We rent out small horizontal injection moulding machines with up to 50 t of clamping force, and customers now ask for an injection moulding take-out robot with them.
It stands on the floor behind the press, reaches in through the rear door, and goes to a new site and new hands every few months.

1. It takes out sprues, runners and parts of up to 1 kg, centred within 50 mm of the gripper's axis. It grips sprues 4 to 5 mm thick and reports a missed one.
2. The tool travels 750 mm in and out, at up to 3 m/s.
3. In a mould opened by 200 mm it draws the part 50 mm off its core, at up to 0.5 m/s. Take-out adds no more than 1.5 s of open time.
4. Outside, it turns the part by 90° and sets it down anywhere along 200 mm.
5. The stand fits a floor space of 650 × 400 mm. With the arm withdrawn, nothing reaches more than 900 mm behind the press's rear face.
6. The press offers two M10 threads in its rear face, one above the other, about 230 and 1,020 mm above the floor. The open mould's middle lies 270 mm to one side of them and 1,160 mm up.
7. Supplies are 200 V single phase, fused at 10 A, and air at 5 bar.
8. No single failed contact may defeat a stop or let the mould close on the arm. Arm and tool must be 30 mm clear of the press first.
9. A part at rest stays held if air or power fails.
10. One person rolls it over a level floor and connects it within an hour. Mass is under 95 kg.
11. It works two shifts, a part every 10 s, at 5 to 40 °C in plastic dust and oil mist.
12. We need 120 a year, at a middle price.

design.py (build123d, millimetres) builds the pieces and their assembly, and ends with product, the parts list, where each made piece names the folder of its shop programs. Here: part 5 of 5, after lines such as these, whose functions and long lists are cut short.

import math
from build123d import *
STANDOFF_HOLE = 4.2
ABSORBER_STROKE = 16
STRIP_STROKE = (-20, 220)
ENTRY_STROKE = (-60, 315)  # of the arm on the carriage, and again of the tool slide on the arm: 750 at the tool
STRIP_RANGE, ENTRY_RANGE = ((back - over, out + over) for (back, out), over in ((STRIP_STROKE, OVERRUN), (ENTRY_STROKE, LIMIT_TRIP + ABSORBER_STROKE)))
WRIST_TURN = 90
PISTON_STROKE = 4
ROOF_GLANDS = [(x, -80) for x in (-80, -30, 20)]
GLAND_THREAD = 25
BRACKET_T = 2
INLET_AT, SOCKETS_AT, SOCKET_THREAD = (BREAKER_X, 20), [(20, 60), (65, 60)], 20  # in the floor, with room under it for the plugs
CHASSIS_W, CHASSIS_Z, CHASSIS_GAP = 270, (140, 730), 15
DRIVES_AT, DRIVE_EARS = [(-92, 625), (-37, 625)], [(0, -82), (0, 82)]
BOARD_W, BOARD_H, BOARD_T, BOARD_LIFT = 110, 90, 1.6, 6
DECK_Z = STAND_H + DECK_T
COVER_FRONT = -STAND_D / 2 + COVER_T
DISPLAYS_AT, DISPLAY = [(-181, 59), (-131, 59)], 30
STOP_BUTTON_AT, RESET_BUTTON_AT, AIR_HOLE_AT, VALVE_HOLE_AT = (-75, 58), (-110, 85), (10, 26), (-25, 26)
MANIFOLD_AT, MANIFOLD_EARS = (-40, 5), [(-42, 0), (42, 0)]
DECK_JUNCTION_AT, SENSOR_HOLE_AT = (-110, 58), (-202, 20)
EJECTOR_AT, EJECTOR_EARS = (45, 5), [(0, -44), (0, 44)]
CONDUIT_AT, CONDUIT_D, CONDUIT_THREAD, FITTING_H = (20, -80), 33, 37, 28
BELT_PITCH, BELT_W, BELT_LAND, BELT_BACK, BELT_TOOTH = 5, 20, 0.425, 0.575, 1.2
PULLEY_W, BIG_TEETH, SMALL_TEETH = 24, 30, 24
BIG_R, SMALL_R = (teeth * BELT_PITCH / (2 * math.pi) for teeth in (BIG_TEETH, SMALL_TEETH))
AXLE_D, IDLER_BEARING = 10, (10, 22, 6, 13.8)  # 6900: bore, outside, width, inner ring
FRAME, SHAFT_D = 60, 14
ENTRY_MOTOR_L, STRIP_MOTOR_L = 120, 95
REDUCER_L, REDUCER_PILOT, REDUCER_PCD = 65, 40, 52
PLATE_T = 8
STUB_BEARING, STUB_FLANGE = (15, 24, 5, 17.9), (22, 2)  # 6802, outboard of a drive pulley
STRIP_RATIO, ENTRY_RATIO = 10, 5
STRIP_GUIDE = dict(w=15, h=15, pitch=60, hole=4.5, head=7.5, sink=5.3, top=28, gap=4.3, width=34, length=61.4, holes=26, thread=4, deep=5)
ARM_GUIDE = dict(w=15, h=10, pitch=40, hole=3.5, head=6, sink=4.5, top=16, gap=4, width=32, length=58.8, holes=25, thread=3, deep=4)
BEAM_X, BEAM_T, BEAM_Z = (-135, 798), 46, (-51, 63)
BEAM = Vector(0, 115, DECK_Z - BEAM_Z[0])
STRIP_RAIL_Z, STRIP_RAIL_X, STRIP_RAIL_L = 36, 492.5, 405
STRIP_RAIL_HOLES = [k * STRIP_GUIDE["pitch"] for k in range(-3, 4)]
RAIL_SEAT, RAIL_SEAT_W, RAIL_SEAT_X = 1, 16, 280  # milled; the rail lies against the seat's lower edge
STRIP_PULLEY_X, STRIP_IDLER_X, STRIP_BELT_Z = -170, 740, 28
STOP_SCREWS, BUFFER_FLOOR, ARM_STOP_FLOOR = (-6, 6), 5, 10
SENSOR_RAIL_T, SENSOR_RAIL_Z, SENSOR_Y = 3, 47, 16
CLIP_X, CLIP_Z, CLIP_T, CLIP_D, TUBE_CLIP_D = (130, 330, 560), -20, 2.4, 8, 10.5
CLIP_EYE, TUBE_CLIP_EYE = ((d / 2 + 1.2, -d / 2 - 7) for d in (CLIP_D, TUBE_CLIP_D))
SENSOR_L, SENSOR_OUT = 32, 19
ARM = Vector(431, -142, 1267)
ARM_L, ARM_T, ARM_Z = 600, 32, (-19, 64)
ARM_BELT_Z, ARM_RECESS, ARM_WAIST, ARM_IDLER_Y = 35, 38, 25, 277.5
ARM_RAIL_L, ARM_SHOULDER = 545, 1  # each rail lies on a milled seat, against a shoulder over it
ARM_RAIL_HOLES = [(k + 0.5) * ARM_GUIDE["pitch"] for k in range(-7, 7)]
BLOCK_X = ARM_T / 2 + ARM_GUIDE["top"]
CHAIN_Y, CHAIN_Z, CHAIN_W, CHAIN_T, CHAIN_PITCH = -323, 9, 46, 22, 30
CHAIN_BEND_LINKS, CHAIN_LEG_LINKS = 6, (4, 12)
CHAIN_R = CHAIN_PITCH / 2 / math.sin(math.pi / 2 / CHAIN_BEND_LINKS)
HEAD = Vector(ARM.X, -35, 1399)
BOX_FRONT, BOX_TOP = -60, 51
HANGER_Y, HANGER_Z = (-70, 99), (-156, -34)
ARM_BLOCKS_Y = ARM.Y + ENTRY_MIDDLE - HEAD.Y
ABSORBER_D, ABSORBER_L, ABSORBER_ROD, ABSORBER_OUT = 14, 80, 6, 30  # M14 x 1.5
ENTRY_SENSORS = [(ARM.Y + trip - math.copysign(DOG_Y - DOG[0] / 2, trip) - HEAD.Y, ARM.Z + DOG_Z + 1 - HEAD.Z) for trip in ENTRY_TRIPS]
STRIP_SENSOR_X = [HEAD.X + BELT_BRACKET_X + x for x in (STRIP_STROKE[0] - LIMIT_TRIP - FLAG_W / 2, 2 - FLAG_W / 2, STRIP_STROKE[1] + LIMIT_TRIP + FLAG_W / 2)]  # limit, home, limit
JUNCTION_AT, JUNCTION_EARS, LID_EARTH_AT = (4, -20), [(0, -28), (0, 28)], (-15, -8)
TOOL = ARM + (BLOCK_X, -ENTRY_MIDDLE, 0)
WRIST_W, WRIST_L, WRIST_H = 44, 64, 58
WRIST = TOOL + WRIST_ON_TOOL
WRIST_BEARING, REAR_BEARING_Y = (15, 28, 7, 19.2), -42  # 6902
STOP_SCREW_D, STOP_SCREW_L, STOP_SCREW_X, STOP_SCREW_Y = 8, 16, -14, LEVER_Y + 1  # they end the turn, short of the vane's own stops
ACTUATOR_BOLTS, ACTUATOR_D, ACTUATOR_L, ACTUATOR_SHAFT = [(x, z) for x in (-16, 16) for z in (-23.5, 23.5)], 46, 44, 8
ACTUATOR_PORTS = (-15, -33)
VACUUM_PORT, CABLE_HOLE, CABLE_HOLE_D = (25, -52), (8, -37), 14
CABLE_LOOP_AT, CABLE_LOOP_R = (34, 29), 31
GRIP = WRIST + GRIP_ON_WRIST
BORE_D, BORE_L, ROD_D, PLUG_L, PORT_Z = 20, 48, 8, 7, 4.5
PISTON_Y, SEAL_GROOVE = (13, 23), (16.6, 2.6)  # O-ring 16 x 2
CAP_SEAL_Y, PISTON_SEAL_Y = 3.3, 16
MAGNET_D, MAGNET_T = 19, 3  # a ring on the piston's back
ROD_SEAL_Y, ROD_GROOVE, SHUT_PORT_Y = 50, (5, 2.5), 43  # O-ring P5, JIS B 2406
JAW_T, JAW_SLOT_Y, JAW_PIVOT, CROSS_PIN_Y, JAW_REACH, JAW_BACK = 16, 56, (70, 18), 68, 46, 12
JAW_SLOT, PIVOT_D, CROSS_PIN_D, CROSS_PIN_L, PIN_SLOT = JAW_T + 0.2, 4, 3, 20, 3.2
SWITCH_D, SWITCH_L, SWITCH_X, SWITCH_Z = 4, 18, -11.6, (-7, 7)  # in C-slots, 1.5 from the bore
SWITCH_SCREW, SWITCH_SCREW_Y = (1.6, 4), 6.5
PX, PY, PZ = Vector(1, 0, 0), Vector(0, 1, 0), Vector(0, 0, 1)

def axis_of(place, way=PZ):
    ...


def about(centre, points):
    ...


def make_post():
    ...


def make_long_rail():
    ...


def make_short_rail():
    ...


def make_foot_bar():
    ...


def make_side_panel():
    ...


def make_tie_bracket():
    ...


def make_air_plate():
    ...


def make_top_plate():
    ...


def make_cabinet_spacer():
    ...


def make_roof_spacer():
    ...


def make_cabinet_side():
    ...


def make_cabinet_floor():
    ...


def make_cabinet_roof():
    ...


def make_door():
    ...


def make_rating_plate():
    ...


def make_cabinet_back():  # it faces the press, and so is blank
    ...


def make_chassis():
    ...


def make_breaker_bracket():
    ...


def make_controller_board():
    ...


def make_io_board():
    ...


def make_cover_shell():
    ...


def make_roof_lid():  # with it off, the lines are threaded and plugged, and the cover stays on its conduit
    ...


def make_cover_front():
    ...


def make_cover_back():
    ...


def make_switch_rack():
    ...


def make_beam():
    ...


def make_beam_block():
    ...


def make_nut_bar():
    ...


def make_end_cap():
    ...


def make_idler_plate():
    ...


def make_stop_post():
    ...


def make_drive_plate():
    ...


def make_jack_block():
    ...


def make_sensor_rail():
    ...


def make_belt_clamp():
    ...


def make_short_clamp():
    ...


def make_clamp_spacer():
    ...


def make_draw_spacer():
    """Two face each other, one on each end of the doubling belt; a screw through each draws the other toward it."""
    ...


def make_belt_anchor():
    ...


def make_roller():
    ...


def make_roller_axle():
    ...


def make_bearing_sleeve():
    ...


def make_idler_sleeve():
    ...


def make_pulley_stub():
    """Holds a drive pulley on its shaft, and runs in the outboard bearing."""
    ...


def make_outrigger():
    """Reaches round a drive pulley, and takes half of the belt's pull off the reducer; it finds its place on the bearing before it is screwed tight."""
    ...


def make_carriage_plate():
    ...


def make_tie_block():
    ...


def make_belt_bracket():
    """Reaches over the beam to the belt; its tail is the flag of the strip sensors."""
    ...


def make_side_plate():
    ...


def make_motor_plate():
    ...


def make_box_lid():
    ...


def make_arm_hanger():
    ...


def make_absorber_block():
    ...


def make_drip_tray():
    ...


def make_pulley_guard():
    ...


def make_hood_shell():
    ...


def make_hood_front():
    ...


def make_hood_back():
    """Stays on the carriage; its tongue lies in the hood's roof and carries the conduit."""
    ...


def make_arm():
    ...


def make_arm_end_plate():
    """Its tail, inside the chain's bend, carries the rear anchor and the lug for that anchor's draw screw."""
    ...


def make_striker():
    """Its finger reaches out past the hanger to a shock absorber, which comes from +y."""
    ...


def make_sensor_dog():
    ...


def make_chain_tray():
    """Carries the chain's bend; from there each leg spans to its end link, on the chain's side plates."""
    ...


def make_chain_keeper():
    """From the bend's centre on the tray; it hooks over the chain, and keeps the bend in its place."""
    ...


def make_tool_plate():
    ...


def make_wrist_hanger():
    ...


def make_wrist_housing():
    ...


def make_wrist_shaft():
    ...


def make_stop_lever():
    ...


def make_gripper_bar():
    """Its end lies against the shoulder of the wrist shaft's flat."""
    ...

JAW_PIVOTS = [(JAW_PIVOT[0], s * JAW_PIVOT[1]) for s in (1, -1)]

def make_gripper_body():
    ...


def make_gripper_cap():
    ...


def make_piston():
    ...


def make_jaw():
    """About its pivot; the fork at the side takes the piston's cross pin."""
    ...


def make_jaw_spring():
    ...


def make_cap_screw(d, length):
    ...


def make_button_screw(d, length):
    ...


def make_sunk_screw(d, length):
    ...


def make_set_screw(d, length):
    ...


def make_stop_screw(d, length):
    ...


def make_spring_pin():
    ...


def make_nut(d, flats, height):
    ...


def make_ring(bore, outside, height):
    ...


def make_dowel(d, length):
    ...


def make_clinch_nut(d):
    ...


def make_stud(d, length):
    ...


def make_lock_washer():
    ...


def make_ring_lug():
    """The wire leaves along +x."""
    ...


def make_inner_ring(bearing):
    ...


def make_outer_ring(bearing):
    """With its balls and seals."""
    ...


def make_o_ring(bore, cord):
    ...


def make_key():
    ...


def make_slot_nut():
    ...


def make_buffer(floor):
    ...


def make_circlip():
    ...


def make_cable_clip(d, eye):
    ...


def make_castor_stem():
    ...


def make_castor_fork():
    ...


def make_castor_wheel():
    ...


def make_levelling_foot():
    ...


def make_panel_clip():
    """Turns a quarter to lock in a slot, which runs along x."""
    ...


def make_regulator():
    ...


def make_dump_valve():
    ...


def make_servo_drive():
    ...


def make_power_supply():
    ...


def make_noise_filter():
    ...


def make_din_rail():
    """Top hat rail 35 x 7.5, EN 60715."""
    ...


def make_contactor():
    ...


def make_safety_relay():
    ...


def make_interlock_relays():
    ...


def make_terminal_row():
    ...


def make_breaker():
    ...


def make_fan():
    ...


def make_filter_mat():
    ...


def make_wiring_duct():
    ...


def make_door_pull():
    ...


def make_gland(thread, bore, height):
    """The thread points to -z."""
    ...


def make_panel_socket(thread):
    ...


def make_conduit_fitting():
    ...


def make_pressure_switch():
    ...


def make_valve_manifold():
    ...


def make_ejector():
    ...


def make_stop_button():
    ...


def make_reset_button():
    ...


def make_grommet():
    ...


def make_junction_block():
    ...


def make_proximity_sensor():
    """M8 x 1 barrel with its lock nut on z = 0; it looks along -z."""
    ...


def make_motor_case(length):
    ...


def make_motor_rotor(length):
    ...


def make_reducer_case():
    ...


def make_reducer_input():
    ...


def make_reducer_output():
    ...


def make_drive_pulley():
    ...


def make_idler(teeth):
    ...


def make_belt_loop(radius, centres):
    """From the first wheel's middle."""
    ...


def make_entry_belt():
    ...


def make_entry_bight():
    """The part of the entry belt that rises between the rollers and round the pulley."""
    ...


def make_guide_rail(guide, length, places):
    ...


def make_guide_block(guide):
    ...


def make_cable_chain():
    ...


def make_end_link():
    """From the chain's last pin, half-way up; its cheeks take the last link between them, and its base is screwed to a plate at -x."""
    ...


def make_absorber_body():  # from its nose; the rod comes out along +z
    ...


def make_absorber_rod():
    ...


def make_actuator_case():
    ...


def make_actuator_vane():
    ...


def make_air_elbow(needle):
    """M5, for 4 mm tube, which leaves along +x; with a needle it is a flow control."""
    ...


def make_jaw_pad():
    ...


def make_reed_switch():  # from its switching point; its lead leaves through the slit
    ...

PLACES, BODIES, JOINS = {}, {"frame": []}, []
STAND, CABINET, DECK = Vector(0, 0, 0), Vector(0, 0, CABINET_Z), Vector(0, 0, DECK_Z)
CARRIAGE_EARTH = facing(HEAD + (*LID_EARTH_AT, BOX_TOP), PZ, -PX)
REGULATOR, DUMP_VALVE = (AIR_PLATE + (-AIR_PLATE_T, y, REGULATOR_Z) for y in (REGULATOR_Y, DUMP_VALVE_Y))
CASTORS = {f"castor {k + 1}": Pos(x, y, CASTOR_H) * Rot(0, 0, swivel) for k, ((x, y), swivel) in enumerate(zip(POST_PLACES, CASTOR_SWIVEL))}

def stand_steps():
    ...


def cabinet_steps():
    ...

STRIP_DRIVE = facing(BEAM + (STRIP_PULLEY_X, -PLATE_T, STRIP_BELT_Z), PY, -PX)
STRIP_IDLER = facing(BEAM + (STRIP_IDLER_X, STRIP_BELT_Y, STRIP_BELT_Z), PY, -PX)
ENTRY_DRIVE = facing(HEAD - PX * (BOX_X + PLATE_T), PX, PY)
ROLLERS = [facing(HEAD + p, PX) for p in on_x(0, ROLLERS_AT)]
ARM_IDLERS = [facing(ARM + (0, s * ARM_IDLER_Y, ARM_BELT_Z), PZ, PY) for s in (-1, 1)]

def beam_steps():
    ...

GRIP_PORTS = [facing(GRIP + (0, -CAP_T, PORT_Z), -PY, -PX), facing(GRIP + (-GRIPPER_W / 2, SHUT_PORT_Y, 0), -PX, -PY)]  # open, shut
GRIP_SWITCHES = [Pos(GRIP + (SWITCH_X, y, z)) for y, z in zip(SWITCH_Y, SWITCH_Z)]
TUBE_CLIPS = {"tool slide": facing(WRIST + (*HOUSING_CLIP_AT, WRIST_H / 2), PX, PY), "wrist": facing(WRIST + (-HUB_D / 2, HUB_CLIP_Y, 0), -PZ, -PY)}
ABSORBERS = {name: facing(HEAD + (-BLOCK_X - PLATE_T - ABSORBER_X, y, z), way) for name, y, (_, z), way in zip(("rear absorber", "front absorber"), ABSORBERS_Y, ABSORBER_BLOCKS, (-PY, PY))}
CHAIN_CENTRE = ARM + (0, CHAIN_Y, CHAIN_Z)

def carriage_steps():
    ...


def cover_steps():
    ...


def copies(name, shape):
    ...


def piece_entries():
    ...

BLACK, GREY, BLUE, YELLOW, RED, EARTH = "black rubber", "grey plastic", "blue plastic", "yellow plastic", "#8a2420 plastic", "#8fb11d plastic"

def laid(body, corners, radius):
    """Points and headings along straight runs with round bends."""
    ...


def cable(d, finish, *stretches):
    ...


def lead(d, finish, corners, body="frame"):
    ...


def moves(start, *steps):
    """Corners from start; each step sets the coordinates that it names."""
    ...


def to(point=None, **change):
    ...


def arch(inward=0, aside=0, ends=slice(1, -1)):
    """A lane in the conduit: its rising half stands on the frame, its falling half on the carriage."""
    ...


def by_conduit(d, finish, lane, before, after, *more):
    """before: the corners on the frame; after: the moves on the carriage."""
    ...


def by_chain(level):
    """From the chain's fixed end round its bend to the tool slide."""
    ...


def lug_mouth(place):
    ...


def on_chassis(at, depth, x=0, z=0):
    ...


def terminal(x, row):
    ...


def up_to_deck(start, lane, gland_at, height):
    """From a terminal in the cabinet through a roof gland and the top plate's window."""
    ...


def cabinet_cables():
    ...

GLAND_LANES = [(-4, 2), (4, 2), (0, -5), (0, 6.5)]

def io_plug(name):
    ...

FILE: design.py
def deck_cables():
    (power_in, encoder_in, *_), (valves_in, trunk_in, *_) = (about(at, GLAND_LANES) for at in ROOF_GLANDS[:2])
    motor, junction, manifold, ejector = STRIP_DRIVE * Pos(0, 0, -REDUCER_L), DECK + (*DECK_JUNCTION_AT, 0), DECK + (*MANIFOLD_AT, 0), DECK + (*EJECTOR_AT, 0)
    power, encoder = (motor * Pos(-9, FRAME / 2 + 6, -28)).position, (motor * Pos(-8, FRAME / 2 + 4, 19 - STRIP_MOTOR_L)).position
    sockets, back = [junction + (x, y, 21) for x in (-6, 6) for y in (15, 5, -5, -15)], BEAM.Y + BEAM_T
    switches = [DECK + (x, COVER_FRONT + 25, z) for x, z in DISPLAYS_AT]
    return [
        lead(7, BLACK, up_to_deck(on_chassis(DRIVES_AT[0], 140, -11, -45), -34, power_in, 95) + moves((power_in[0], power.Y, power.Z), to(power))),
        lead(6, BLACK, up_to_deck(on_chassis(DRIVES_AT[0], 138, 10, -48), -26, encoder_in, encoder.Z - DECK_Z) + moves((-118, encoder.Y, encoder.Z), to(encoder))),
        lead(5, GREY, up_to_deck(io_plug("valves"), -12, valves_in, 35) + [Vector(valves_in[0], manifold.Y - 33, DECK_Z + 35)]),
        lead(5, GREY, up_to_deck(io_plug("deck"), -18, trunk_in, 78) + moves((-102, -25, DECK_Z + 78), to(z=DECK_Z + 11), to(y=junction.Y - 23))),
        *[lead(3, GREY, moves(BEAM + (x, BEAM_T + SENSOR_Y, SENSOR_RAIL_Z - SENSOR_RAIL_T + SENSOR_OUT - SENSOR_L), to(y=back + CLIP_EYE[0] + u, z=BEAM.Z + CLIP_Z + CLIP_EYE[1] + v), to(x=CLIP_X[0] - 20),
                              to(x=0, y=back + 16), to(x=SENSOR_HOLE_AT[0] + u), to(y=sockets[k].Y), to(x=-150, z=DECK_Z + 42), to(x=sockets[k].X), to(sockets[k])))
          for k, (x, (u, v)) in enumerate(zip(STRIP_SENSOR_X, ((0, 2), (1.8, -1), (-1.8, -1))))],
        *[lead(3, GREY, moves(switch + (10, 0, -10), to(y=-100 + 6 * k), to(x=-128 + 8 * k, z=DECK_Z + 45), to(sockets[3 + 4 * k], z=DECK_Z + 45), to(sockets[3 + 4 * k]))) for k, switch in enumerate(switches)],
        lead(3, GREY, moves(ejector + (-9, 28, 25), to(x=15), to(y=sockets[5].Y - 14, z=DECK_Z + 45), to(sockets[5], z=DECK_Z + 45), to(sockets[5]))),
        lead(8, BLUE, [REGULATOR + (-21, 24, 0), DUMP_VALVE + (-21, -22, 0)]),
        lead(8, BLUE, moves(DUMP_VALVE + (-21, 22, 0), to(y=AIR_HOLE_AT[0]), to(z=DECK_Z + AIR_HOLE_AT[1]), to(x=-165), to(manifold + (-75, -18, 11)), to(manifold + (-47, -18, 11)))),
        lead(4, BLUE, moves(manifold + (22, -12, 58), to(z=DECK_Z + 75), to(ejector + (0, -8, 75)), to(z=DECK_Z + 50))),
        lead(4, BLUE, moves(manifold + (22, 0, 58), to(z=DECK_Z + 90), to(x=-112, y=-50), to(x=switches[1].X, y=-85, z=switches[1].Z), to(switches[1] + PY * 8))),
        lead(4, "white plastic", moves(ejector + (0, 18, 66), to(z=DECK_Z + 100), to(x=-60, y=-45), to(x=switches[0].X, y=-102), to(z=switches[0].Z), to(switches[0] + PY * 8)))]


def moving_cables():
    motor, junction, manifold, ejector = ENTRY_DRIVE * Pos(0, 0, -REDUCER_L), HEAD + (*JUNCTION_AT, BOX_TOP), DECK + (*MANIFOLD_AT, 0), DECK + (*EJECTOR_AT, 0)
    power, encoder = (motor * Pos(0, FRAME / 2 + 6, -16)).position, (motor * Pos(0, FRAME / 2 + 3.5, 28 - ENTRY_MOTOR_L)).position
    sockets, gland_lanes = [junction + (x, y, 21) for x in (-6, 6) for y in (-15, -5, 5, 15)], about(ROOF_GLANDS[2], GLAND_LANES)
    earth, rear, leg_x, behind, level_z = lug_mouth(CARRIAGE_EARTH), WRIST - PY * WRIST_L, CHAIN_CENTRE.X - CHAIN_R, HEAD.Y + 50, lambda level: CHAIN_CENTRE.Z + level
    down_to_chain = lambda k, level: [to(x=leg_x, y=behind + 6 * k), to(z=level_z(level)), to(y=HEAD.Y + HANGER_Y[0])]
    chain_end = lambda level: CHAIN_CENTRE + (CHAIN_R, (CHAIN_LEG_LINKS[0] + 1) * CHAIN_PITCH, level)
    (loop_y, loop_z), (housing_eye, hub_eye) = CABLE_LOOP_AT, ((clip * Pos(0, *TUBE_CLIP_EYE)).position for clip in TUBE_CLIPS.values())
    to_hub = lambda u, v: [to(x=housing_eye.X + u), to(z=housing_eye.Z + v), to(y=housing_eye.Y + 10)]  # between the two clips the lines follow the wrist's turn
    past_hub = lambda u, v, *more: moves(hub_eye + (u, -25, v), to(y=hub_eye.Y + 20), *more)
    loop = lambda level, x, r, lane, *more: moves(chain_end(level), to(y=TOOL.Y - 25), to(TOOL + (x, loop_y - 25, loop_z + r)), to(y=TOOL.Y + loop_y + r), to(z=TOOL.Z + loop_z - r),
                                                  to(y=TOOL.Y + CABLE_HOLE[0] + lane[0]), to(z=TOOL.Z + CABLE_HOLE[1] + lane[1]), *more)
    cables = [
        cable(CONDUIT_D, "black plastic", arch(ends=slice(None))),
        by_conduit(7, BLACK, (-4, 2), up_to_deck(on_chassis(DRIVES_AT[1], 140, -11, -45), -44, gland_lanes[0], 40), [to(z=power.Z + 32), to(power + PX * 30), to(power)]),
        by_conduit(6, BLACK, (4, 2), up_to_deck(on_chassis(DRIVES_AT[1], 138, 10, -48), -52, gland_lanes[1], 40), [to(z=power.Z + 42), to(x=encoder.X + 70, y=encoder.Y - 18), to(encoder + (35, -4, 0)), to(encoder)]),
        by_conduit(5, GREY, (0, -5), up_to_deck(io_plug("carriage"), -62, gland_lanes[2], 40), [to(z=junction.Z + 10), to(x=junction.X - 12)]),
        by_conduit(3, EARTH, (10, 7), up_to_deck(terminal(-24, 1), -68, gland_lanes[3], 40), [to(z=earth.Z + 22), to(earth - PX * 24), to(earth)])]
    for k, (y, z) in zip((1, 2, 3, 0), ENTRY_SENSORS):
        sensor, x = HEAD + (SENSOR_OUT - SENSOR_L - BLOCK_X - PLATE_T, y, z), HEAD.X - 64 - 4 * k
        cables.append(lead(3, GREY, moves(sensor, to(x=x), to(y=HEAD.Y + 40, z=sensor.Z + 20), to(z=junction.Z + 16), to(y=sockets[k].Y + 4), to(sockets[k], z=junction.Z + 40), to(sockets[k])), "carriage"))
    tubes = [(RED, manifold + (-22, 0, 58), (-10, -3)), (RED, manifold + (-22, -12, 58), (-7, -8)), (BLACK, manifold + (0, -12, 58), (-3, 9)),
             (BLACK, manifold + (0, 0, 58), (-11, 5)), ("white plastic", ejector + (0, -24, 50), (4, 9))]
    for k, (finish, port, lane) in enumerate(tubes):
        level = 7 + 5 * k
        if k < 2:  # to the wrist's flow controls
            control = rear + (16, ACTUATOR_PORTS[k], ACTUATOR_D / 2 + 10)
            tail = [laid("tool slide", moves(chain_end(level), to(TOOL + (30 + 5 * k, 52 - 4 * k, 22)), to(z=control.Z + 2 - 4 * k), to(y=control.Y, z=control.Z), to(control)), 42)]
        elif k < 4:  # to the gripper, behind its bar
            elbow, out = (GRIP_PORTS[k - 2] * Pos(16, 0, 9)).position, axis_of(GRIP_PORTS[k - 2], PX)
            side = (4.2 * (k - 2.5), 0)
            tail = [laid("tool slide", loop(level, 50 - 4 * k, CABLE_LOOP_R + 3, (4.4 * (k - 2.5), -3.3), *to_hub(*side)), 36),
                    laid("wrist", past_hub(*side, to(elbow + out * 22, y=elbow.Y - 26), to(elbow + out * 22), to(elbow)), 14)]
        else:  # to the port for a suction tool
            elbow = TOOL + (PLATE_T - 9, VACUUM_PORT[0] - 16, VACUUM_PORT[1])
            tail = [laid("tool slide", moves(chain_end(level), to(y=TOOL.Y - 12), to(x=TOOL.X + 36, z=TOOL.Z), to(TOOL + (30, -45, -40)), to(TOOL + (10, -62, VACUUM_PORT[1])), to(elbow - PY * 45), to(elbow)), 16)]
        cables.append(by_conduit(4, finish, lane, moves(port, to(z=DECK_Z + 108 + 5 * k)), [to(z=junction.Z + 2 + 4 * k), *down_to_chain(k, level)], by_chain(level), *tail))
    for k, (socket, lane) in enumerate(zip(sockets[4:], ((-4.2, 0.8), (-1.5, 3), (1.5, 3), (4.2, 0.8)))):  # reed switches: two on the actuator, two on the gripper
        level, size = 32 + 2.6 * k, (45.5 + 2.6 * (k // 2), CABLE_LOOP_R - 2.6 * (k % 2))
        if k < 2:
            switch = rear + (16 - 32 * k, -ACTUATOR_L - 22, 0)
            tail = [laid("tool slide", loop(level, *size, lane, to(x=WRIST.X - WRIST_W / 2 - 5), to(y=rear.Y, z=switch.Z + 14 - 22 * k), to(y=switch.Y - 11), to(switch - PY * 11), to(switch)), CABLE_LOOP_R)]
        else:
            switch, side = (GRIP_SWITCHES[k - 2] * Pos(-5, 2 - SWITCH_L / 2, 0)).position, (0, 6 * (k - 2.5))
            tail = [laid("tool slide", loop(level, *size, lane, *to_hub(*side)), CABLE_LOOP_R),
                    laid("wrist", past_hub(*side, to(switch + (-10, -28, 2 * side[1])), to(switch - PX * 10), to(switch)), 9)]
        cables.append(cable(2.5, BLACK, laid("carriage", moves(socket, to(z=junction.Z + 46), to(x=leg_x - 22 - 3 * k), to(z=junction.Z + 8), *down_to_chain(k + 1, level)), 9), by_chain(level), *tail))
    return cables


if __name__ == "__main__":
    order = stand_steps() + cabinet_steps() + beam_steps() + carriage_steps() + cover_steps()
    assembly = Compound(children=[
        *copies("Foot bar", make_foot_bar()),  # Foot bar
        *copies("Post", make_post()),  # Post
        *copies("Castor stem", make_castor_stem()),  # Castor stem
        *copies("Castor fork", make_castor_fork()),  # Castor fork
        *copies("Castor wheel", make_castor_wheel()),  # Castor wheel
        *copies("Levelling foot", make_levelling_foot()),  # Levelling foot
        *copies("Nut M12", make_nut(12, 18, 10.8)),  # Nut M12
        *copies("Short rail", make_short_rail()),  # Short rail
        *copies("Long rail", make_long_rail()),  # Long rail
        *copies("Slot nut", make_slot_nut()),  # Slot nut
        *copies("Panel clip", make_panel_clip()),  # Panel clip
        *copies("Tie bracket", make_tie_bracket()),  # Tie bracket
        *copies("Washer M8", make_ring(8.4, 16, 1.6)),  # Washer M8
        *copies("Top plate", make_top_plate()),  # Top plate
        *copies("Beam block", make_beam_block()),  # Beam block
        *copies("Lock washer", make_lock_washer()),  # Lock washer
        *copies("Ring lug", make_ring_lug()),  # Ring lug
        *copies("Cabinet floor", make_cabinet_floor()),  # Cabinet floor
        *copies("Clinch nut M4", make_clinch_nut(4)),  # Clinch nut M4
        *copies("Cabinet side", make_cabinet_side()),  # Cabinet side
        *copies("Cabinet roof", make_cabinet_roof()),  # Cabinet roof
        *copies("Wiring duct", make_wiring_duct()),  # Wiring duct
        *copies("Cable gland", make_gland(GLAND_THREAD, 17, 24)),  # Cable gland
        *copies("Gland nut", make_nut(GLAND_THREAD, 32, 5)),  # Gland nut
        *copies("Breaker bracket", make_breaker_bracket()),  # Breaker bracket
        *copies("Breaker", make_breaker()),  # Breaker
        *copies("Nut M5", make_nut(5, 8, 4.7)),  # Nut M5

        *copies("Cabinet back", make_cabinet_back()),  # Cabinet back
        *copies("Chassis post", make_nut(4, 7, CHASSIS_GAP)),  # Chassis post
        *copies("Fan", make_fan()),  # Fan
        *copies("Filter mat", make_filter_mat()),  # Filter mat
        *copies("Mains inlet", make_panel_socket(GLAND_THREAD)),  # Mains inlet
        *copies("Panel socket", make_panel_socket(SOCKET_THREAD)),  # Panel socket
        *copies("Socket nut", make_nut(SOCKET_THREAD, 24, 5)),  # Socket nut
        *copies("Chassis", make_chassis()),  # Chassis
        *copies("Board standoff", make_ring(3, STANDOFF_HOLE, BRACKET_T + BOARD_LIFT)),  # Board standoff
        *copies("Din rail", make_din_rail()),  # Din rail
        *copies("Contactor", make_contactor()),  # Contactor
        *copies("Safety relay", make_safety_relay()),  # Safety relay
        *copies("Terminal row", make_terminal_row()),  # Terminal row
        *copies("Controller board", make_controller_board()),  # Controller board
        *copies("IO board", make_io_board()),  # IO board
        *copies("Strip servo drive", make_servo_drive()),  # Strip servo drive
        *copies("Entry servo drive", make_servo_drive()),  # Entry servo drive
        *copies("Power supply", make_power_supply()),  # Power supply
        *copies("Noise filter", make_noise_filter()),  # Noise filter
        *copies("Interlock relays", make_interlock_relays()),  # Interlock relays
        *copies("Cabinet spacer", make_cabinet_spacer()),  # Cabinet spacer
        *copies("Roof spacer", make_roof_spacer()),  # Roof spacer
        *copies("Beam", make_beam()),  # Beam
        *copies("Nut bar", make_nut_bar()),  # Nut bar
        *copies("Strip rail", make_guide_rail(STRIP_GUIDE, STRIP_RAIL_L, STRIP_RAIL_HOLES)),  # Strip rail
        *copies("Strip block", make_guide_block(STRIP_GUIDE)),  # Strip block
        *copies("Strip idler", make_idler(BIG_TEETH)),  # Strip idler
        *copies("Idler bearing inner ring", make_inner_ring(IDLER_BEARING)),  # Idler bearing inner ring
        *copies("Idler bearing outer ring", make_outer_ring(IDLER_BEARING)),  # Idler bearing outer ring
        *copies("Bearing sleeve", make_bearing_sleeve()),  # Bearing sleeve
        *copies("Shim", make_ring(AXLE_D, 16, 1)),  # Shim
        *copies("Idler sleeve", make_idler_sleeve()),  # Idler sleeve
        *copies("Idler plate", make_idler_plate()),  # Idler plate
        *copies("End cap", make_end_cap()),  # End cap
        *copies("Stop post", make_stop_post()),  # Stop post
        *copies("Buffer", make_buffer(BUFFER_FLOOR)),  # Buffer
        *copies("Sensor rail", make_sensor_rail()),  # Sensor rail
        *copies("Proximity sensor", make_proximity_sensor()),  # Proximity sensor
        *copies("Cable clip", make_cable_clip(CLIP_D, CLIP_EYE)),  # Cable clip
        *copies("Drive plate", make_drive_plate()),  # Drive plate
        *copies("Strip reducer case", make_reducer_case()),  # Strip reducer case
        *copies("Strip reducer input", make_reducer_input()),  # Strip reducer input
        *copies("Strip reducer output", make_reducer_output()),  # Strip reducer output
        *copies("Key", make_key()),  # Key
        *copies("Drive pulley", make_drive_pulley()),  # Drive pulley
        *copies("Pulley stub", make_pulley_stub()),  # Pulley stub
        *copies("Stub bearing inner ring", make_inner_ring(STUB_BEARING)),  # Stub bearing inner ring
        *copies("Stub bearing outer ring", make_outer_ring(STUB_BEARING)),  # Stub bearing outer ring
        *copies("Outrigger", make_outrigger()),  # Outrigger
        *copies("Strip motor case", make_motor_case(STRIP_MOTOR_L)),  # Strip motor case
        *copies("Strip motor rotor", make_motor_rotor(STRIP_MOTOR_L)),  # Strip motor rotor
        *copies("Jack block", make_jack_block()),  # Jack block
        *copies("Thin nut M5", make_nut(5, 8, 2.5)),  # Thin nut M5
        *copies("Belt clamp", make_belt_clamp()),  # Belt clamp
        *copies("Strip belt", make_belt_loop(BIG_R, STRIP_IDLER_X - STRIP_PULLEY_X)),  # Strip belt
        *copies("Carriage plate", make_carriage_plate()),  # Carriage plate
        *copies("Clamp spacer", make_clamp_spacer()),  # Clamp spacer
        *copies("Belt bracket", make_belt_bracket()),  # Belt bracket
        *copies("Tie block", make_tie_block()),  # Tie block
        *copies("Motor plate", make_motor_plate()),  # Motor plate
        *copies("Entry reducer case", make_reducer_case()),  # Entry reducer case
        *copies("Entry reducer input", make_reducer_input()),  # Entry reducer input
        *copies("Entry reducer output", make_reducer_output()),  # Entry reducer output
        *copies("Entry motor case", make_motor_case(ENTRY_MOTOR_L)),  # Entry motor case
        *copies("Entry motor rotor", make_motor_rotor(ENTRY_MOTOR_L)),  # Entry motor rotor
        *copies("Box lid", make_box_lid()),  # Box lid
        *copies("Roller", make_roller()),  # Roller
        *copies("Roller axle", make_roller_axle()),  # Roller axle
        *copies("Side plate", make_side_plate()),  # Side plate
        *copies("Entry belt bight", make_entry_bight()),  # Entry belt bight
        *copies("Arm", make_arm()),  # Arm
        *copies("Arm rail", make_guide_rail(ARM_GUIDE, ARM_RAIL_L, ARM_RAIL_HOLES)),  # Arm rail
        *copies("Arm block", make_guide_block(ARM_GUIDE)),  # Arm block
        *copies("Arm stop", make_buffer(ARM_STOP_FLOOR)),  # Arm stop
        *copies("Striker", make_striker()),  # Striker
        *copies("Arm idler", make_idler(SMALL_TEETH)),  # Arm idler
        *copies("Short clamp", make_short_clamp()),  # Short clamp
        *copies("Draw spacer", make_draw_spacer()),  # Draw spacer
        *copies("Doubling belt", make_belt_loop(SMALL_R, 2 * ARM_IDLER_Y)),  # Doubling belt
        *copies("Sensor dog", make_sensor_dog()),  # Sensor dog
        *copies("Entry belt", make_entry_belt()),  # Entry belt
        *copies("Belt anchor", make_belt_anchor()),  # Belt anchor
        *copies("Washer M5", make_ring(5.3, 10, 1)),  # Washer M5
        *copies("Arm end plate", make_arm_end_plate()),  # Arm end plate
        *copies("Chain tray", make_chain_tray()),  # Chain tray
        *copies("Arm hanger", make_arm_hanger()),  # Arm hanger
        *copies("Drip tray", make_drip_tray()),  # Drip tray
        *copies("Absorber block", make_absorber_block()),  # Absorber block
        *copies("Absorber body", make_absorber_body()),  # Absorber body
        *copies("Absorber rod", make_absorber_rod()),  # Absorber rod
        *copies("Absorber nut", make_nut(ABSORBER_D, 17, 5)),  # Absorber nut
        *copies("Tool plate", make_tool_plate()),  # Tool plate
        *copies("Wrist housing", make_wrist_housing()),  # Wrist housing
        *copies("Circlip", make_circlip()),  # Circlip
        *copies("Wrist bearing inner ring", make_inner_ring(WRIST_BEARING)),  # Wrist bearing inner ring
        *copies("Wrist bearing outer ring", make_outer_ring(WRIST_BEARING)),  # Wrist bearing outer ring
        *copies("Stop lever", make_stop_lever()),  # Stop lever
        *copies("Wrist shaft", make_wrist_shaft()),  # Wrist shaft
        *copies("Wrist actuator case", make_actuator_case()),  # Wrist actuator case
        *copies("Wrist actuator vane", make_actuator_vane()),  # Wrist actuator vane
        *copies("Spring pin", make_spring_pin()),  # Spring pin
        *copies("Stop screw", make_stop_screw(STOP_SCREW_D, STOP_SCREW_L)),  # Stop screw
        *copies("Thin nut M8", make_nut(8, 13, 4)),  # Thin nut M8
        *copies("Tube clip", make_cable_clip(TUBE_CLIP_D, TUBE_CLIP_EYE)),  # Tube clip
        *copies("Flow control", make_air_elbow(needle=True)),  # Flow control
        *copies("Wrist hanger", make_wrist_hanger()),  # Wrist hanger
        *copies("Air elbow", make_air_elbow(needle=False)),  # Air elbow
        *copies("Gripper bar", make_gripper_bar()),  # Gripper bar
        *copies("Gripper body", make_gripper_body()),  # Gripper body
        *copies("Jaw spring", make_jaw_spring()),  # Jaw spring
        *copies("Piston", make_piston()),  # Piston
        *copies("O ring", make_o_ring(16, 2)),  # O ring
        *copies("Rod seal", make_o_ring(4.8, 1.9)),  # Rod seal
        *copies("Magnet", make_ring(ROD_D + 0.1, MAGNET_D, MAGNET_T)),  # Magnet
        *copies("Jaw", make_jaw()),  # Jaw
        *copies("Jaw pad", make_jaw_pad()),  # Jaw pad
        *copies("Gripper cap", make_gripper_cap()),  # Gripper cap
        *copies("Reed switch", make_reed_switch()),  # Reed switch
        *copies("Switch screw", make_set_screw(*SWITCH_SCREW)),  # Switch screw
        *copies("End link", make_end_link()),  # End link
        *copies("Cable chain", make_cable_chain()),  # Cable chain
        *copies("Chain keeper", make_chain_keeper()),  # Chain keeper
        *copies("Junction block", make_junction_block()),  # Junction block
        *copies("Pulley guard", make_pulley_guard()),  # Pulley guard
        *copies("Clinch nut M3", make_clinch_nut(3)),  # Clinch nut M3
        *copies("Hood shell", make_hood_shell()),  # Hood shell
        *copies("Hood front", make_hood_front()),  # Hood front
        *copies("Hood back", make_hood_back()),  # Hood back
        *copies("Conduit fitting", make_conduit_fitting()),  # Conduit fitting
        *copies("Conduit nut", make_nut(CONDUIT_THREAD, 46, 6)),  # Conduit nut
        *copies("Valve manifold", make_valve_manifold()),  # Valve manifold
        *copies("Vacuum ejector", make_ejector()),  # Vacuum ejector
        *copies("Switch rack", make_switch_rack()),  # Switch rack
        *copies("Pressure switch", make_pressure_switch()),  # Pressure switch
        *copies("Cover shell", make_cover_shell()),  # Cover shell
        *copies("Cover front", make_cover_front()),  # Cover front
        *copies("Cover back", make_cover_back()),  # Cover back
        *copies("Clinch nut M5", make_clinch_nut(5)),  # Clinch nut M5
        *copies("Roof lid", make_roof_lid()),  # Roof lid
        *copies("Stop button", make_stop_button()),  # Stop button
        *copies("Reset button", make_reset_button()),  # Reset button
        *copies("Stop button nut", make_ring(22, 29, 5)),  # Stop button nut
        *copies("Grommet", make_grommet()),  # Grommet
        *copies("Door", make_door()),  # Door
        *copies("Door pull", make_door_pull()),  # Door pull
        *copies("Rating plate", make_rating_plate()),  # Rating plate
        *copies("Side panel", make_side_panel()),  # Side panel
        *copies("Air plate", make_air_plate()),  # Air plate
        *copies("Filter regulator", make_regulator()),  # Filter regulator
        *copies("Dump valve", make_dump_valve()),  # Dump valve
        *copies("Button screw M3x6", make_button_screw(3, 6)),  # Button screw M3x6
        *copies("Button screw M3x8", make_button_screw(3, 8)),  # Button screw M3x8
        *copies("Button screw M4x12", make_button_screw(4, 12)),  # Button screw M4x12
        *copies("Button screw M4x6", make_button_screw(4, 6)),  # Button screw M4x6
        *copies("Button screw M4x8", make_button_screw(4, 8)),  # Button screw M4x8
        *copies("Button screw M5x8", make_button_screw(5, 8)),  # Button screw M5x8
        *copies("Button screw M8x20", make_button_screw(8, 20)),  # Button screw M8x20
        *copies("Dowel 10x45", make_dowel(10, 45)),  # Dowel 10x45
        *copies("Dowel 10x50", make_dowel(10, 50)),  # Dowel 10x50
        *copies("Dowel 3x10", make_dowel(3, 10)),  # Dowel 3x10
        *copies("Dowel 3x20", make_dowel(3, CROSS_PIN_L)),  # Dowel 3x20
        *copies("Dowel 4x16", make_dowel(4, 16)),  # Dowel 4x16
        *copies("Dowel 4x28", make_dowel(4, 28)),  # Dowel 4x28
        *copies("Dowel 6x16", make_dowel(6, 16)),  # Dowel 6x16
        *copies("Earth stud M5x12", make_stud(5, 12)),  # Earth stud M5x12
        *copies("Screw M3x10", make_cap_screw(3, 10)),  # Screw M3x10
        *copies("Screw M3x12", make_cap_screw(3, 12)),  # Screw M3x12
        *copies("Screw M3x30", make_cap_screw(3, 30)),  # Screw M3x30
        *copies("Screw M3x8", make_cap_screw(3, 8)),  # Screw M3x8
        *copies("Screw M4x10", make_cap_screw(4, 10)),  # Screw M4x10
        *copies("Screw M4x12", make_cap_screw(4, 12)),  # Screw M4x12
        *copies("Screw M4x14", make_cap_screw(4, 14)),  # Screw M4x14
        *copies("Screw M4x16", make_cap_screw(4, 16)),  # Screw M4x16
        *copies("Screw M4x20", make_cap_screw(4, 20)),  # Screw M4x20
        *copies("Screw M4x25", make_cap_screw(4, 25)),  # Screw M4x25
        *copies("Screw M4x40", make_cap_screw(4, 40)),  # Screw M4x40
        *copies("Screw M4x8", make_cap_screw(4, 8)),  # Screw M4x8
        *copies("Screw M5x12", make_cap_screw(5, 12)),  # Screw M5x12
        *copies("Screw M5x16", make_cap_screw(5, 16)),  # Screw M5x16
        *copies("Screw M5x20", make_cap_screw(5, 20)),  # Screw M5x20
        *copies("Screw M5x30", make_cap_screw(5, 30)),  # Screw M5x30
        *copies("Screw M5x50", make_cap_screw(5, 50)),  # Screw M5x50
        *copies("Screw M5x65", make_cap_screw(5, 65)),  # Screw M5x65
        *copies("Screw M6x40", make_cap_screw(6, 40)),  # Screw M6x40
        *copies("Screw M8x18", make_cap_screw(8, 18)),  # Screw M8x18
        *copies("Screw M8x20", make_cap_screw(8, 20)),  # Screw M8x20
        *copies("Screw M8x25", make_cap_screw(8, 25)),  # Screw M8x25
        *copies("Screw M8x30", make_cap_screw(8, 30)),  # Screw M8x30
        *copies("Screw M8x40", make_cap_screw(8, 40)),  # Screw M8x40
        *copies("Screw M8x60", make_cap_screw(8, 60)),  # Screw M8x60
        *copies("Set screw M5x20", make_set_screw(5, 20)),  # Set screw M5x20
        *copies("Sunk screw M8x25", make_sunk_screw(8, 25)),  # Sunk screw M8x25
    ])

    def hinge(name, on, at, axis, **more):
        return {"name": name, "type": "hinge", "on": on, "moves": name, "at": list(at), "axis": list(axis), **more}

    def slide(name, on, moves, at, axis, travel):
        return {"name": name, "type": "slide", "on": on, "moves": moves, "at": list(at), "axis": list(axis), "range": list(travel)}

    def belted(follows, drive, between, belt, **more):
        return {"follows": follows, "drive": drive, "between": between, "belt": belt, **more}

    product = {
        "name": "Side-entry take-out robot for injection moulding machines",
        "yearly": 120,
        "pieces": piece_entries(),
        "bodies": BODIES,
        "joins": JOINS,
        # The slides' ranges run from buffer to buffer, and to the end of each shock absorber's stroke; the controller uses the strokes.
        "joints": [
            *[hinge(name, "frame", stem.position, PZ) for name, stem in CASTORS.items()],
            slide("strip", "frame", "carriage", (HEAD.X, BEAM.Y + RAIL_SEAT - STRIP_GUIDE["h"], BEAM.Z), PX, STRIP_RANGE),
            hinge("strip pulley", "frame", STRIP_DRIVE.position, PY), hinge("strip rotor", "frame", STRIP_DRIVE.position, PY), hinge("strip idler", "frame", STRIP_IDLER.position, PY),
            slide("entry", "carriage", "arm", (ARM.X - ARM_T / 2, HEAD.Y + ARM_BLOCKS_Y, ARM.Z), PY, ENTRY_RANGE),
            *[slide(name, "carriage", name, nose.position, -axis_of(nose), (0, ABSORBER_STROKE)) for name, nose in ABSORBERS.items()],
            hinge("entry pulley", "carriage", HEAD, PX), hinge("entry rotor", "carriage", ENTRY_DRIVE.position, PX),
            hinge("rear roller", "carriage", ROLLERS[0].position, PX), hinge("front roller", "carriage", ROLLERS[1].position, PX),
            hinge("rear idler", "arm", ARM_IDLERS[0].position, PZ), hinge("front idler", "arm", ARM_IDLERS[1].position, PZ),
            slide("entry doubling", "arm", "tool slide", (ARM.X + ARM_T / 2, TOOL.Y, ARM.Z), PY, ENTRY_RANGE),
            hinge("wrist", "tool slide", WRIST, PY, range=[0, WRIST_TURN]),
            slide("grip", "wrist", "piston", GRIP + PY * PISTON_SEAL_Y, PY, (0, PISTON_STROKE)),
            hinge("upper jaw", "wrist", GRIP + (0, *JAW_PIVOTS[0]), PX, range=[0, 13]), hinge("lower jaw", "wrist", GRIP + (0, *JAW_PIVOTS[1]), -PX, range=[0, 13])],
        "couples": [
            belted("strip pulley", "strip", ["Belt clamp-1", "Drive pulley-1"], "Strip belt-1"),
            belted("strip idler", "strip", ["Belt clamp-2", "Strip idler-1"], "Strip belt-1"),
            {"follows": "strip rotor", "drive": "strip pulley", "ratio": STRIP_RATIO, "between": ["Strip reducer input-1", "Strip reducer output-1"], "unit": True},
            belted("entry pulley", "entry", ["Belt anchor-1", "Drive pulley-2"], "Entry belt bight-1", ratio=-360 / (BIG_TEETH * BELT_PITCH)),
            *[{"follows": name, "drive": "entry", "between": [f"Roller-{k + 1}", "Entry belt-1"], "friction": True} for k, name in enumerate(("rear roller", "front roller"))],
            {"follows": "entry rotor", "drive": "entry pulley", "ratio": ENTRY_RATIO, "between": ["Entry reducer input-1", "Entry reducer output-1"], "unit": True},
            belted("rear idler", "entry", ["Short clamp-1", "Arm idler-1"], "Doubling belt-1", ratio=360 / (SMALL_TEETH * BELT_PITCH)),
            belted("front idler", "entry", ["Short clamp-2", "Arm idler-2"], "Doubling belt-1", ratio=360 / (SMALL_TEETH * BELT_PITCH)),
            belted("entry doubling", "rear idler", ["Arm idler-1", "Belt clamp-3"], "Doubling belt-1", ratio=SMALL_TEETH * BELT_PITCH / 360)],
        "followers": [{"joint": name, "between": [f"Absorber rod-{k + 1}", f"Striker-{k + 1}"], "toward": -1} for k, name in enumerate(ABSORBERS)],
        "loops": [{"between": [jaw, "piston"], "at": list(GRIP + PY * CROSS_PIN_Y), "axis": list(PX), "type": "slot", "along": list(PZ)} for jaw in ("upper jaw", "lower jaw")],
        "springs": [{"copy": "Jaw spring-1", "from": ["wrist", list(GRIP + PY * BORE_L)], "to": ["piston", list(GRIP + PY * PISTON_Y[1])]}],
        "stops": [
            {"joint": "strip", "at": STRIP_RANGE[0], "between": ["Carriage plate-1", "Buffer-1"]}, {"joint": "strip", "at": STRIP_RANGE[1], "between": ["Side plate-1", "Buffer-2"]},
            {"joint": "entry", "at": ENTRY_RANGE[0], "between": ["Striker-2", "Absorber body-2"]}, {"joint": "entry", "at": ENTRY_RANGE[1], "between": ["Striker-1", "Absorber body-1"]},
            {"joint": "wrist", "at": 0, "between": ["Stop lever-1", "Stop screw-1"]}, {"joint": "wrist", "at": WRIST_TURN, "between": ["Stop lever-1", "Stop screw-2"]},
            {"joint": "grip", "at": 0, "between": ["Piston-1", "Gripper cap-1"]}, {"joint": "grip", "at": PISTON_STROKE, "between": ["Piston-1", "Gripper body-1"]}],
        # Forces at the belts: motor torque x ratio x 0.9 over the pitch radius. The motors' peak would give 715 N; the drives limit it to 570 N.
        # Strip and entry belt are set to 285 N, so a strand pulls 570 N at most: what the twelve teeth in each end's clamp bear.
        # At 20 m/s2 of the tool with its payload the entry belt pulls 235 N; at 8 m/s2 the strip belt pulls 190 N. Wrist and gripper are rated at 5 bar, peak at 6.
        # An arm that runs on at full speed brings 26 J at most, and a shock absorber takes 30; the doubling belt then pulls 443 N, of the 475 N that its clamps bear.
        # The gripper opens with 157 N against 111 N of spring. Air and spring shut it with 197 N, 49 N a jaw; without air the spring keeps 16 N a jaw.
        "drives": [
            {"joint": "strip", "by": ["Strip motor case-1", "Strip motor rotor-1"], "rated": 240, "peak": 570, "speed": 500, "brake": False},
            {"joint": "entry", "by": ["Entry motor case-1", "Entry motor rotor-1"], "rated": 240, "peak": 570, "speed": 1500, "brake": False},
            {"joint": "wrist", "by": ["Wrist actuator case-1", "Wrist actuator vane-1"], "rated": 1.8, "peak": 2.1, "speed": 260},
            {"joint": "grip", "by": ["Gripper body-1", "Piston-1"], "rated": 157, "peak": 185, "speed": 40}],
        # The press's guard shuts in beam and arm; cabinet, air valve, stop and reset button stay outside it.
        "tools": [{"on": "Gripper body-1", "at": list(GRIP + PY * (JAW_PIVOT[0] + JAW_REACH - 10)), "payload_kg": 1}],
        # 200 V single phase, 6 A: mains inlet, 10 A breaker, filter, two contactors in series, servo drives (0.75 mm2 motor cores, with earth).
        # Earth: inlet to the chassis stud; from the earth terminals on its rail a wire each to door, floor, back, beam and carriage. Toothed washers bond both covers.
        # 24 V, 6.5 A: power supply, fed from the filter through the 4 A fuse in the terminal row; it feeds both boards and, through the 2 A fuse, the safety relay and the fan.
        # 5 V, 0.5 A and 3.3 V, 0.2 A: regulators on the controller board; the IO board has a 3.3 V regulator of its own, and hangs on the controller by the link cable.
        # Strip motor (1.5 A, 4.5 A peak) and encoder: strip servo drive, two cables through the first roof gland. No brake: both servo axes are level.
        # Entry motor (2.6 A, 7.8 A peak) and encoder: entry servo drive, two cables through the third roof gland and the conduit.
        # Each servo drive takes pulse, direction and enable from the controller board, and answers with ready and in position.
        # Wrist and gripper valves: IO board, valve cable, on the safety relay's 24 V. Ejector, pressure switches, strip sensors: IO board, by the junction block under the main cover.
        # Entry sensors and the four reed switches: IO board, by the junction block under the hood; the reed switches' leads and the air lines lie in the chain.
        # Safety relay: two channels each from the stop button, the pendant's stop and enabling switch, and the press's stop and guard. Only the reset button arms it again.
        # It at once stops the press, takes the 24 V off the valves, lets the dump valve vent wrist and gripper, and has both servo drives brake; 0.3 s later it drops both contactors.
        # Without power the drives short their motors. With the guard open, the enabling switch lets the robot be taught at 250 mm/s.
        # The mould may close only through two force-guided relays in series: one home sensor works the first directly, the other works the second through the IO board. The third lets the press eject; all are read back.
        # Mains, press and pendant plug in under the cabinet's floor.
        "cables": cabinet_cables() + deck_cables() + moving_cables(),
        "order": order,
        "show": [
            {"move": {"grip": PISTON_STROKE}, "seconds": 0.3}, {"move": {"entry": ENTRY_STROKE[1]}, "seconds": 1}, {"move": {"strip": 150}, "seconds": 0.7}, {"move": {"grip": 0}, "seconds": 0.3},
            {"move": {"strip": 0}, "seconds": 0.7}, {"move": {"entry": ENTRY_STROKE[0]}, "seconds": 1}, {"move": {"strip": STRIP_STROKE[1], "wrist": WRIST_TURN}, "seconds": 0.9},
            {"move": {"grip": PISTON_STROKE}, "seconds": 0.3}, {"move": {"strip": 0, "entry": 0, "wrist": 0, "grip": 0}, "seconds": 0.9}],
        "spec": {"grams": 82000, "volts": 200, "watts": 1100,
                 "flows": [{"of": "air", "bar": 5, "in": list((port * Pos(14, 0, 9)).position), "out": list(GRIP + inside), "bore": 1.5}
                           for port, inside in zip(GRIP_PORTS, ((0, (PLUG_L + PISTON_Y[0] - MAGNET_T) / 2, ROD_D - 1), (0.5 - BORE_D / 2, SHUT_PORT_Y, 0)))]}}
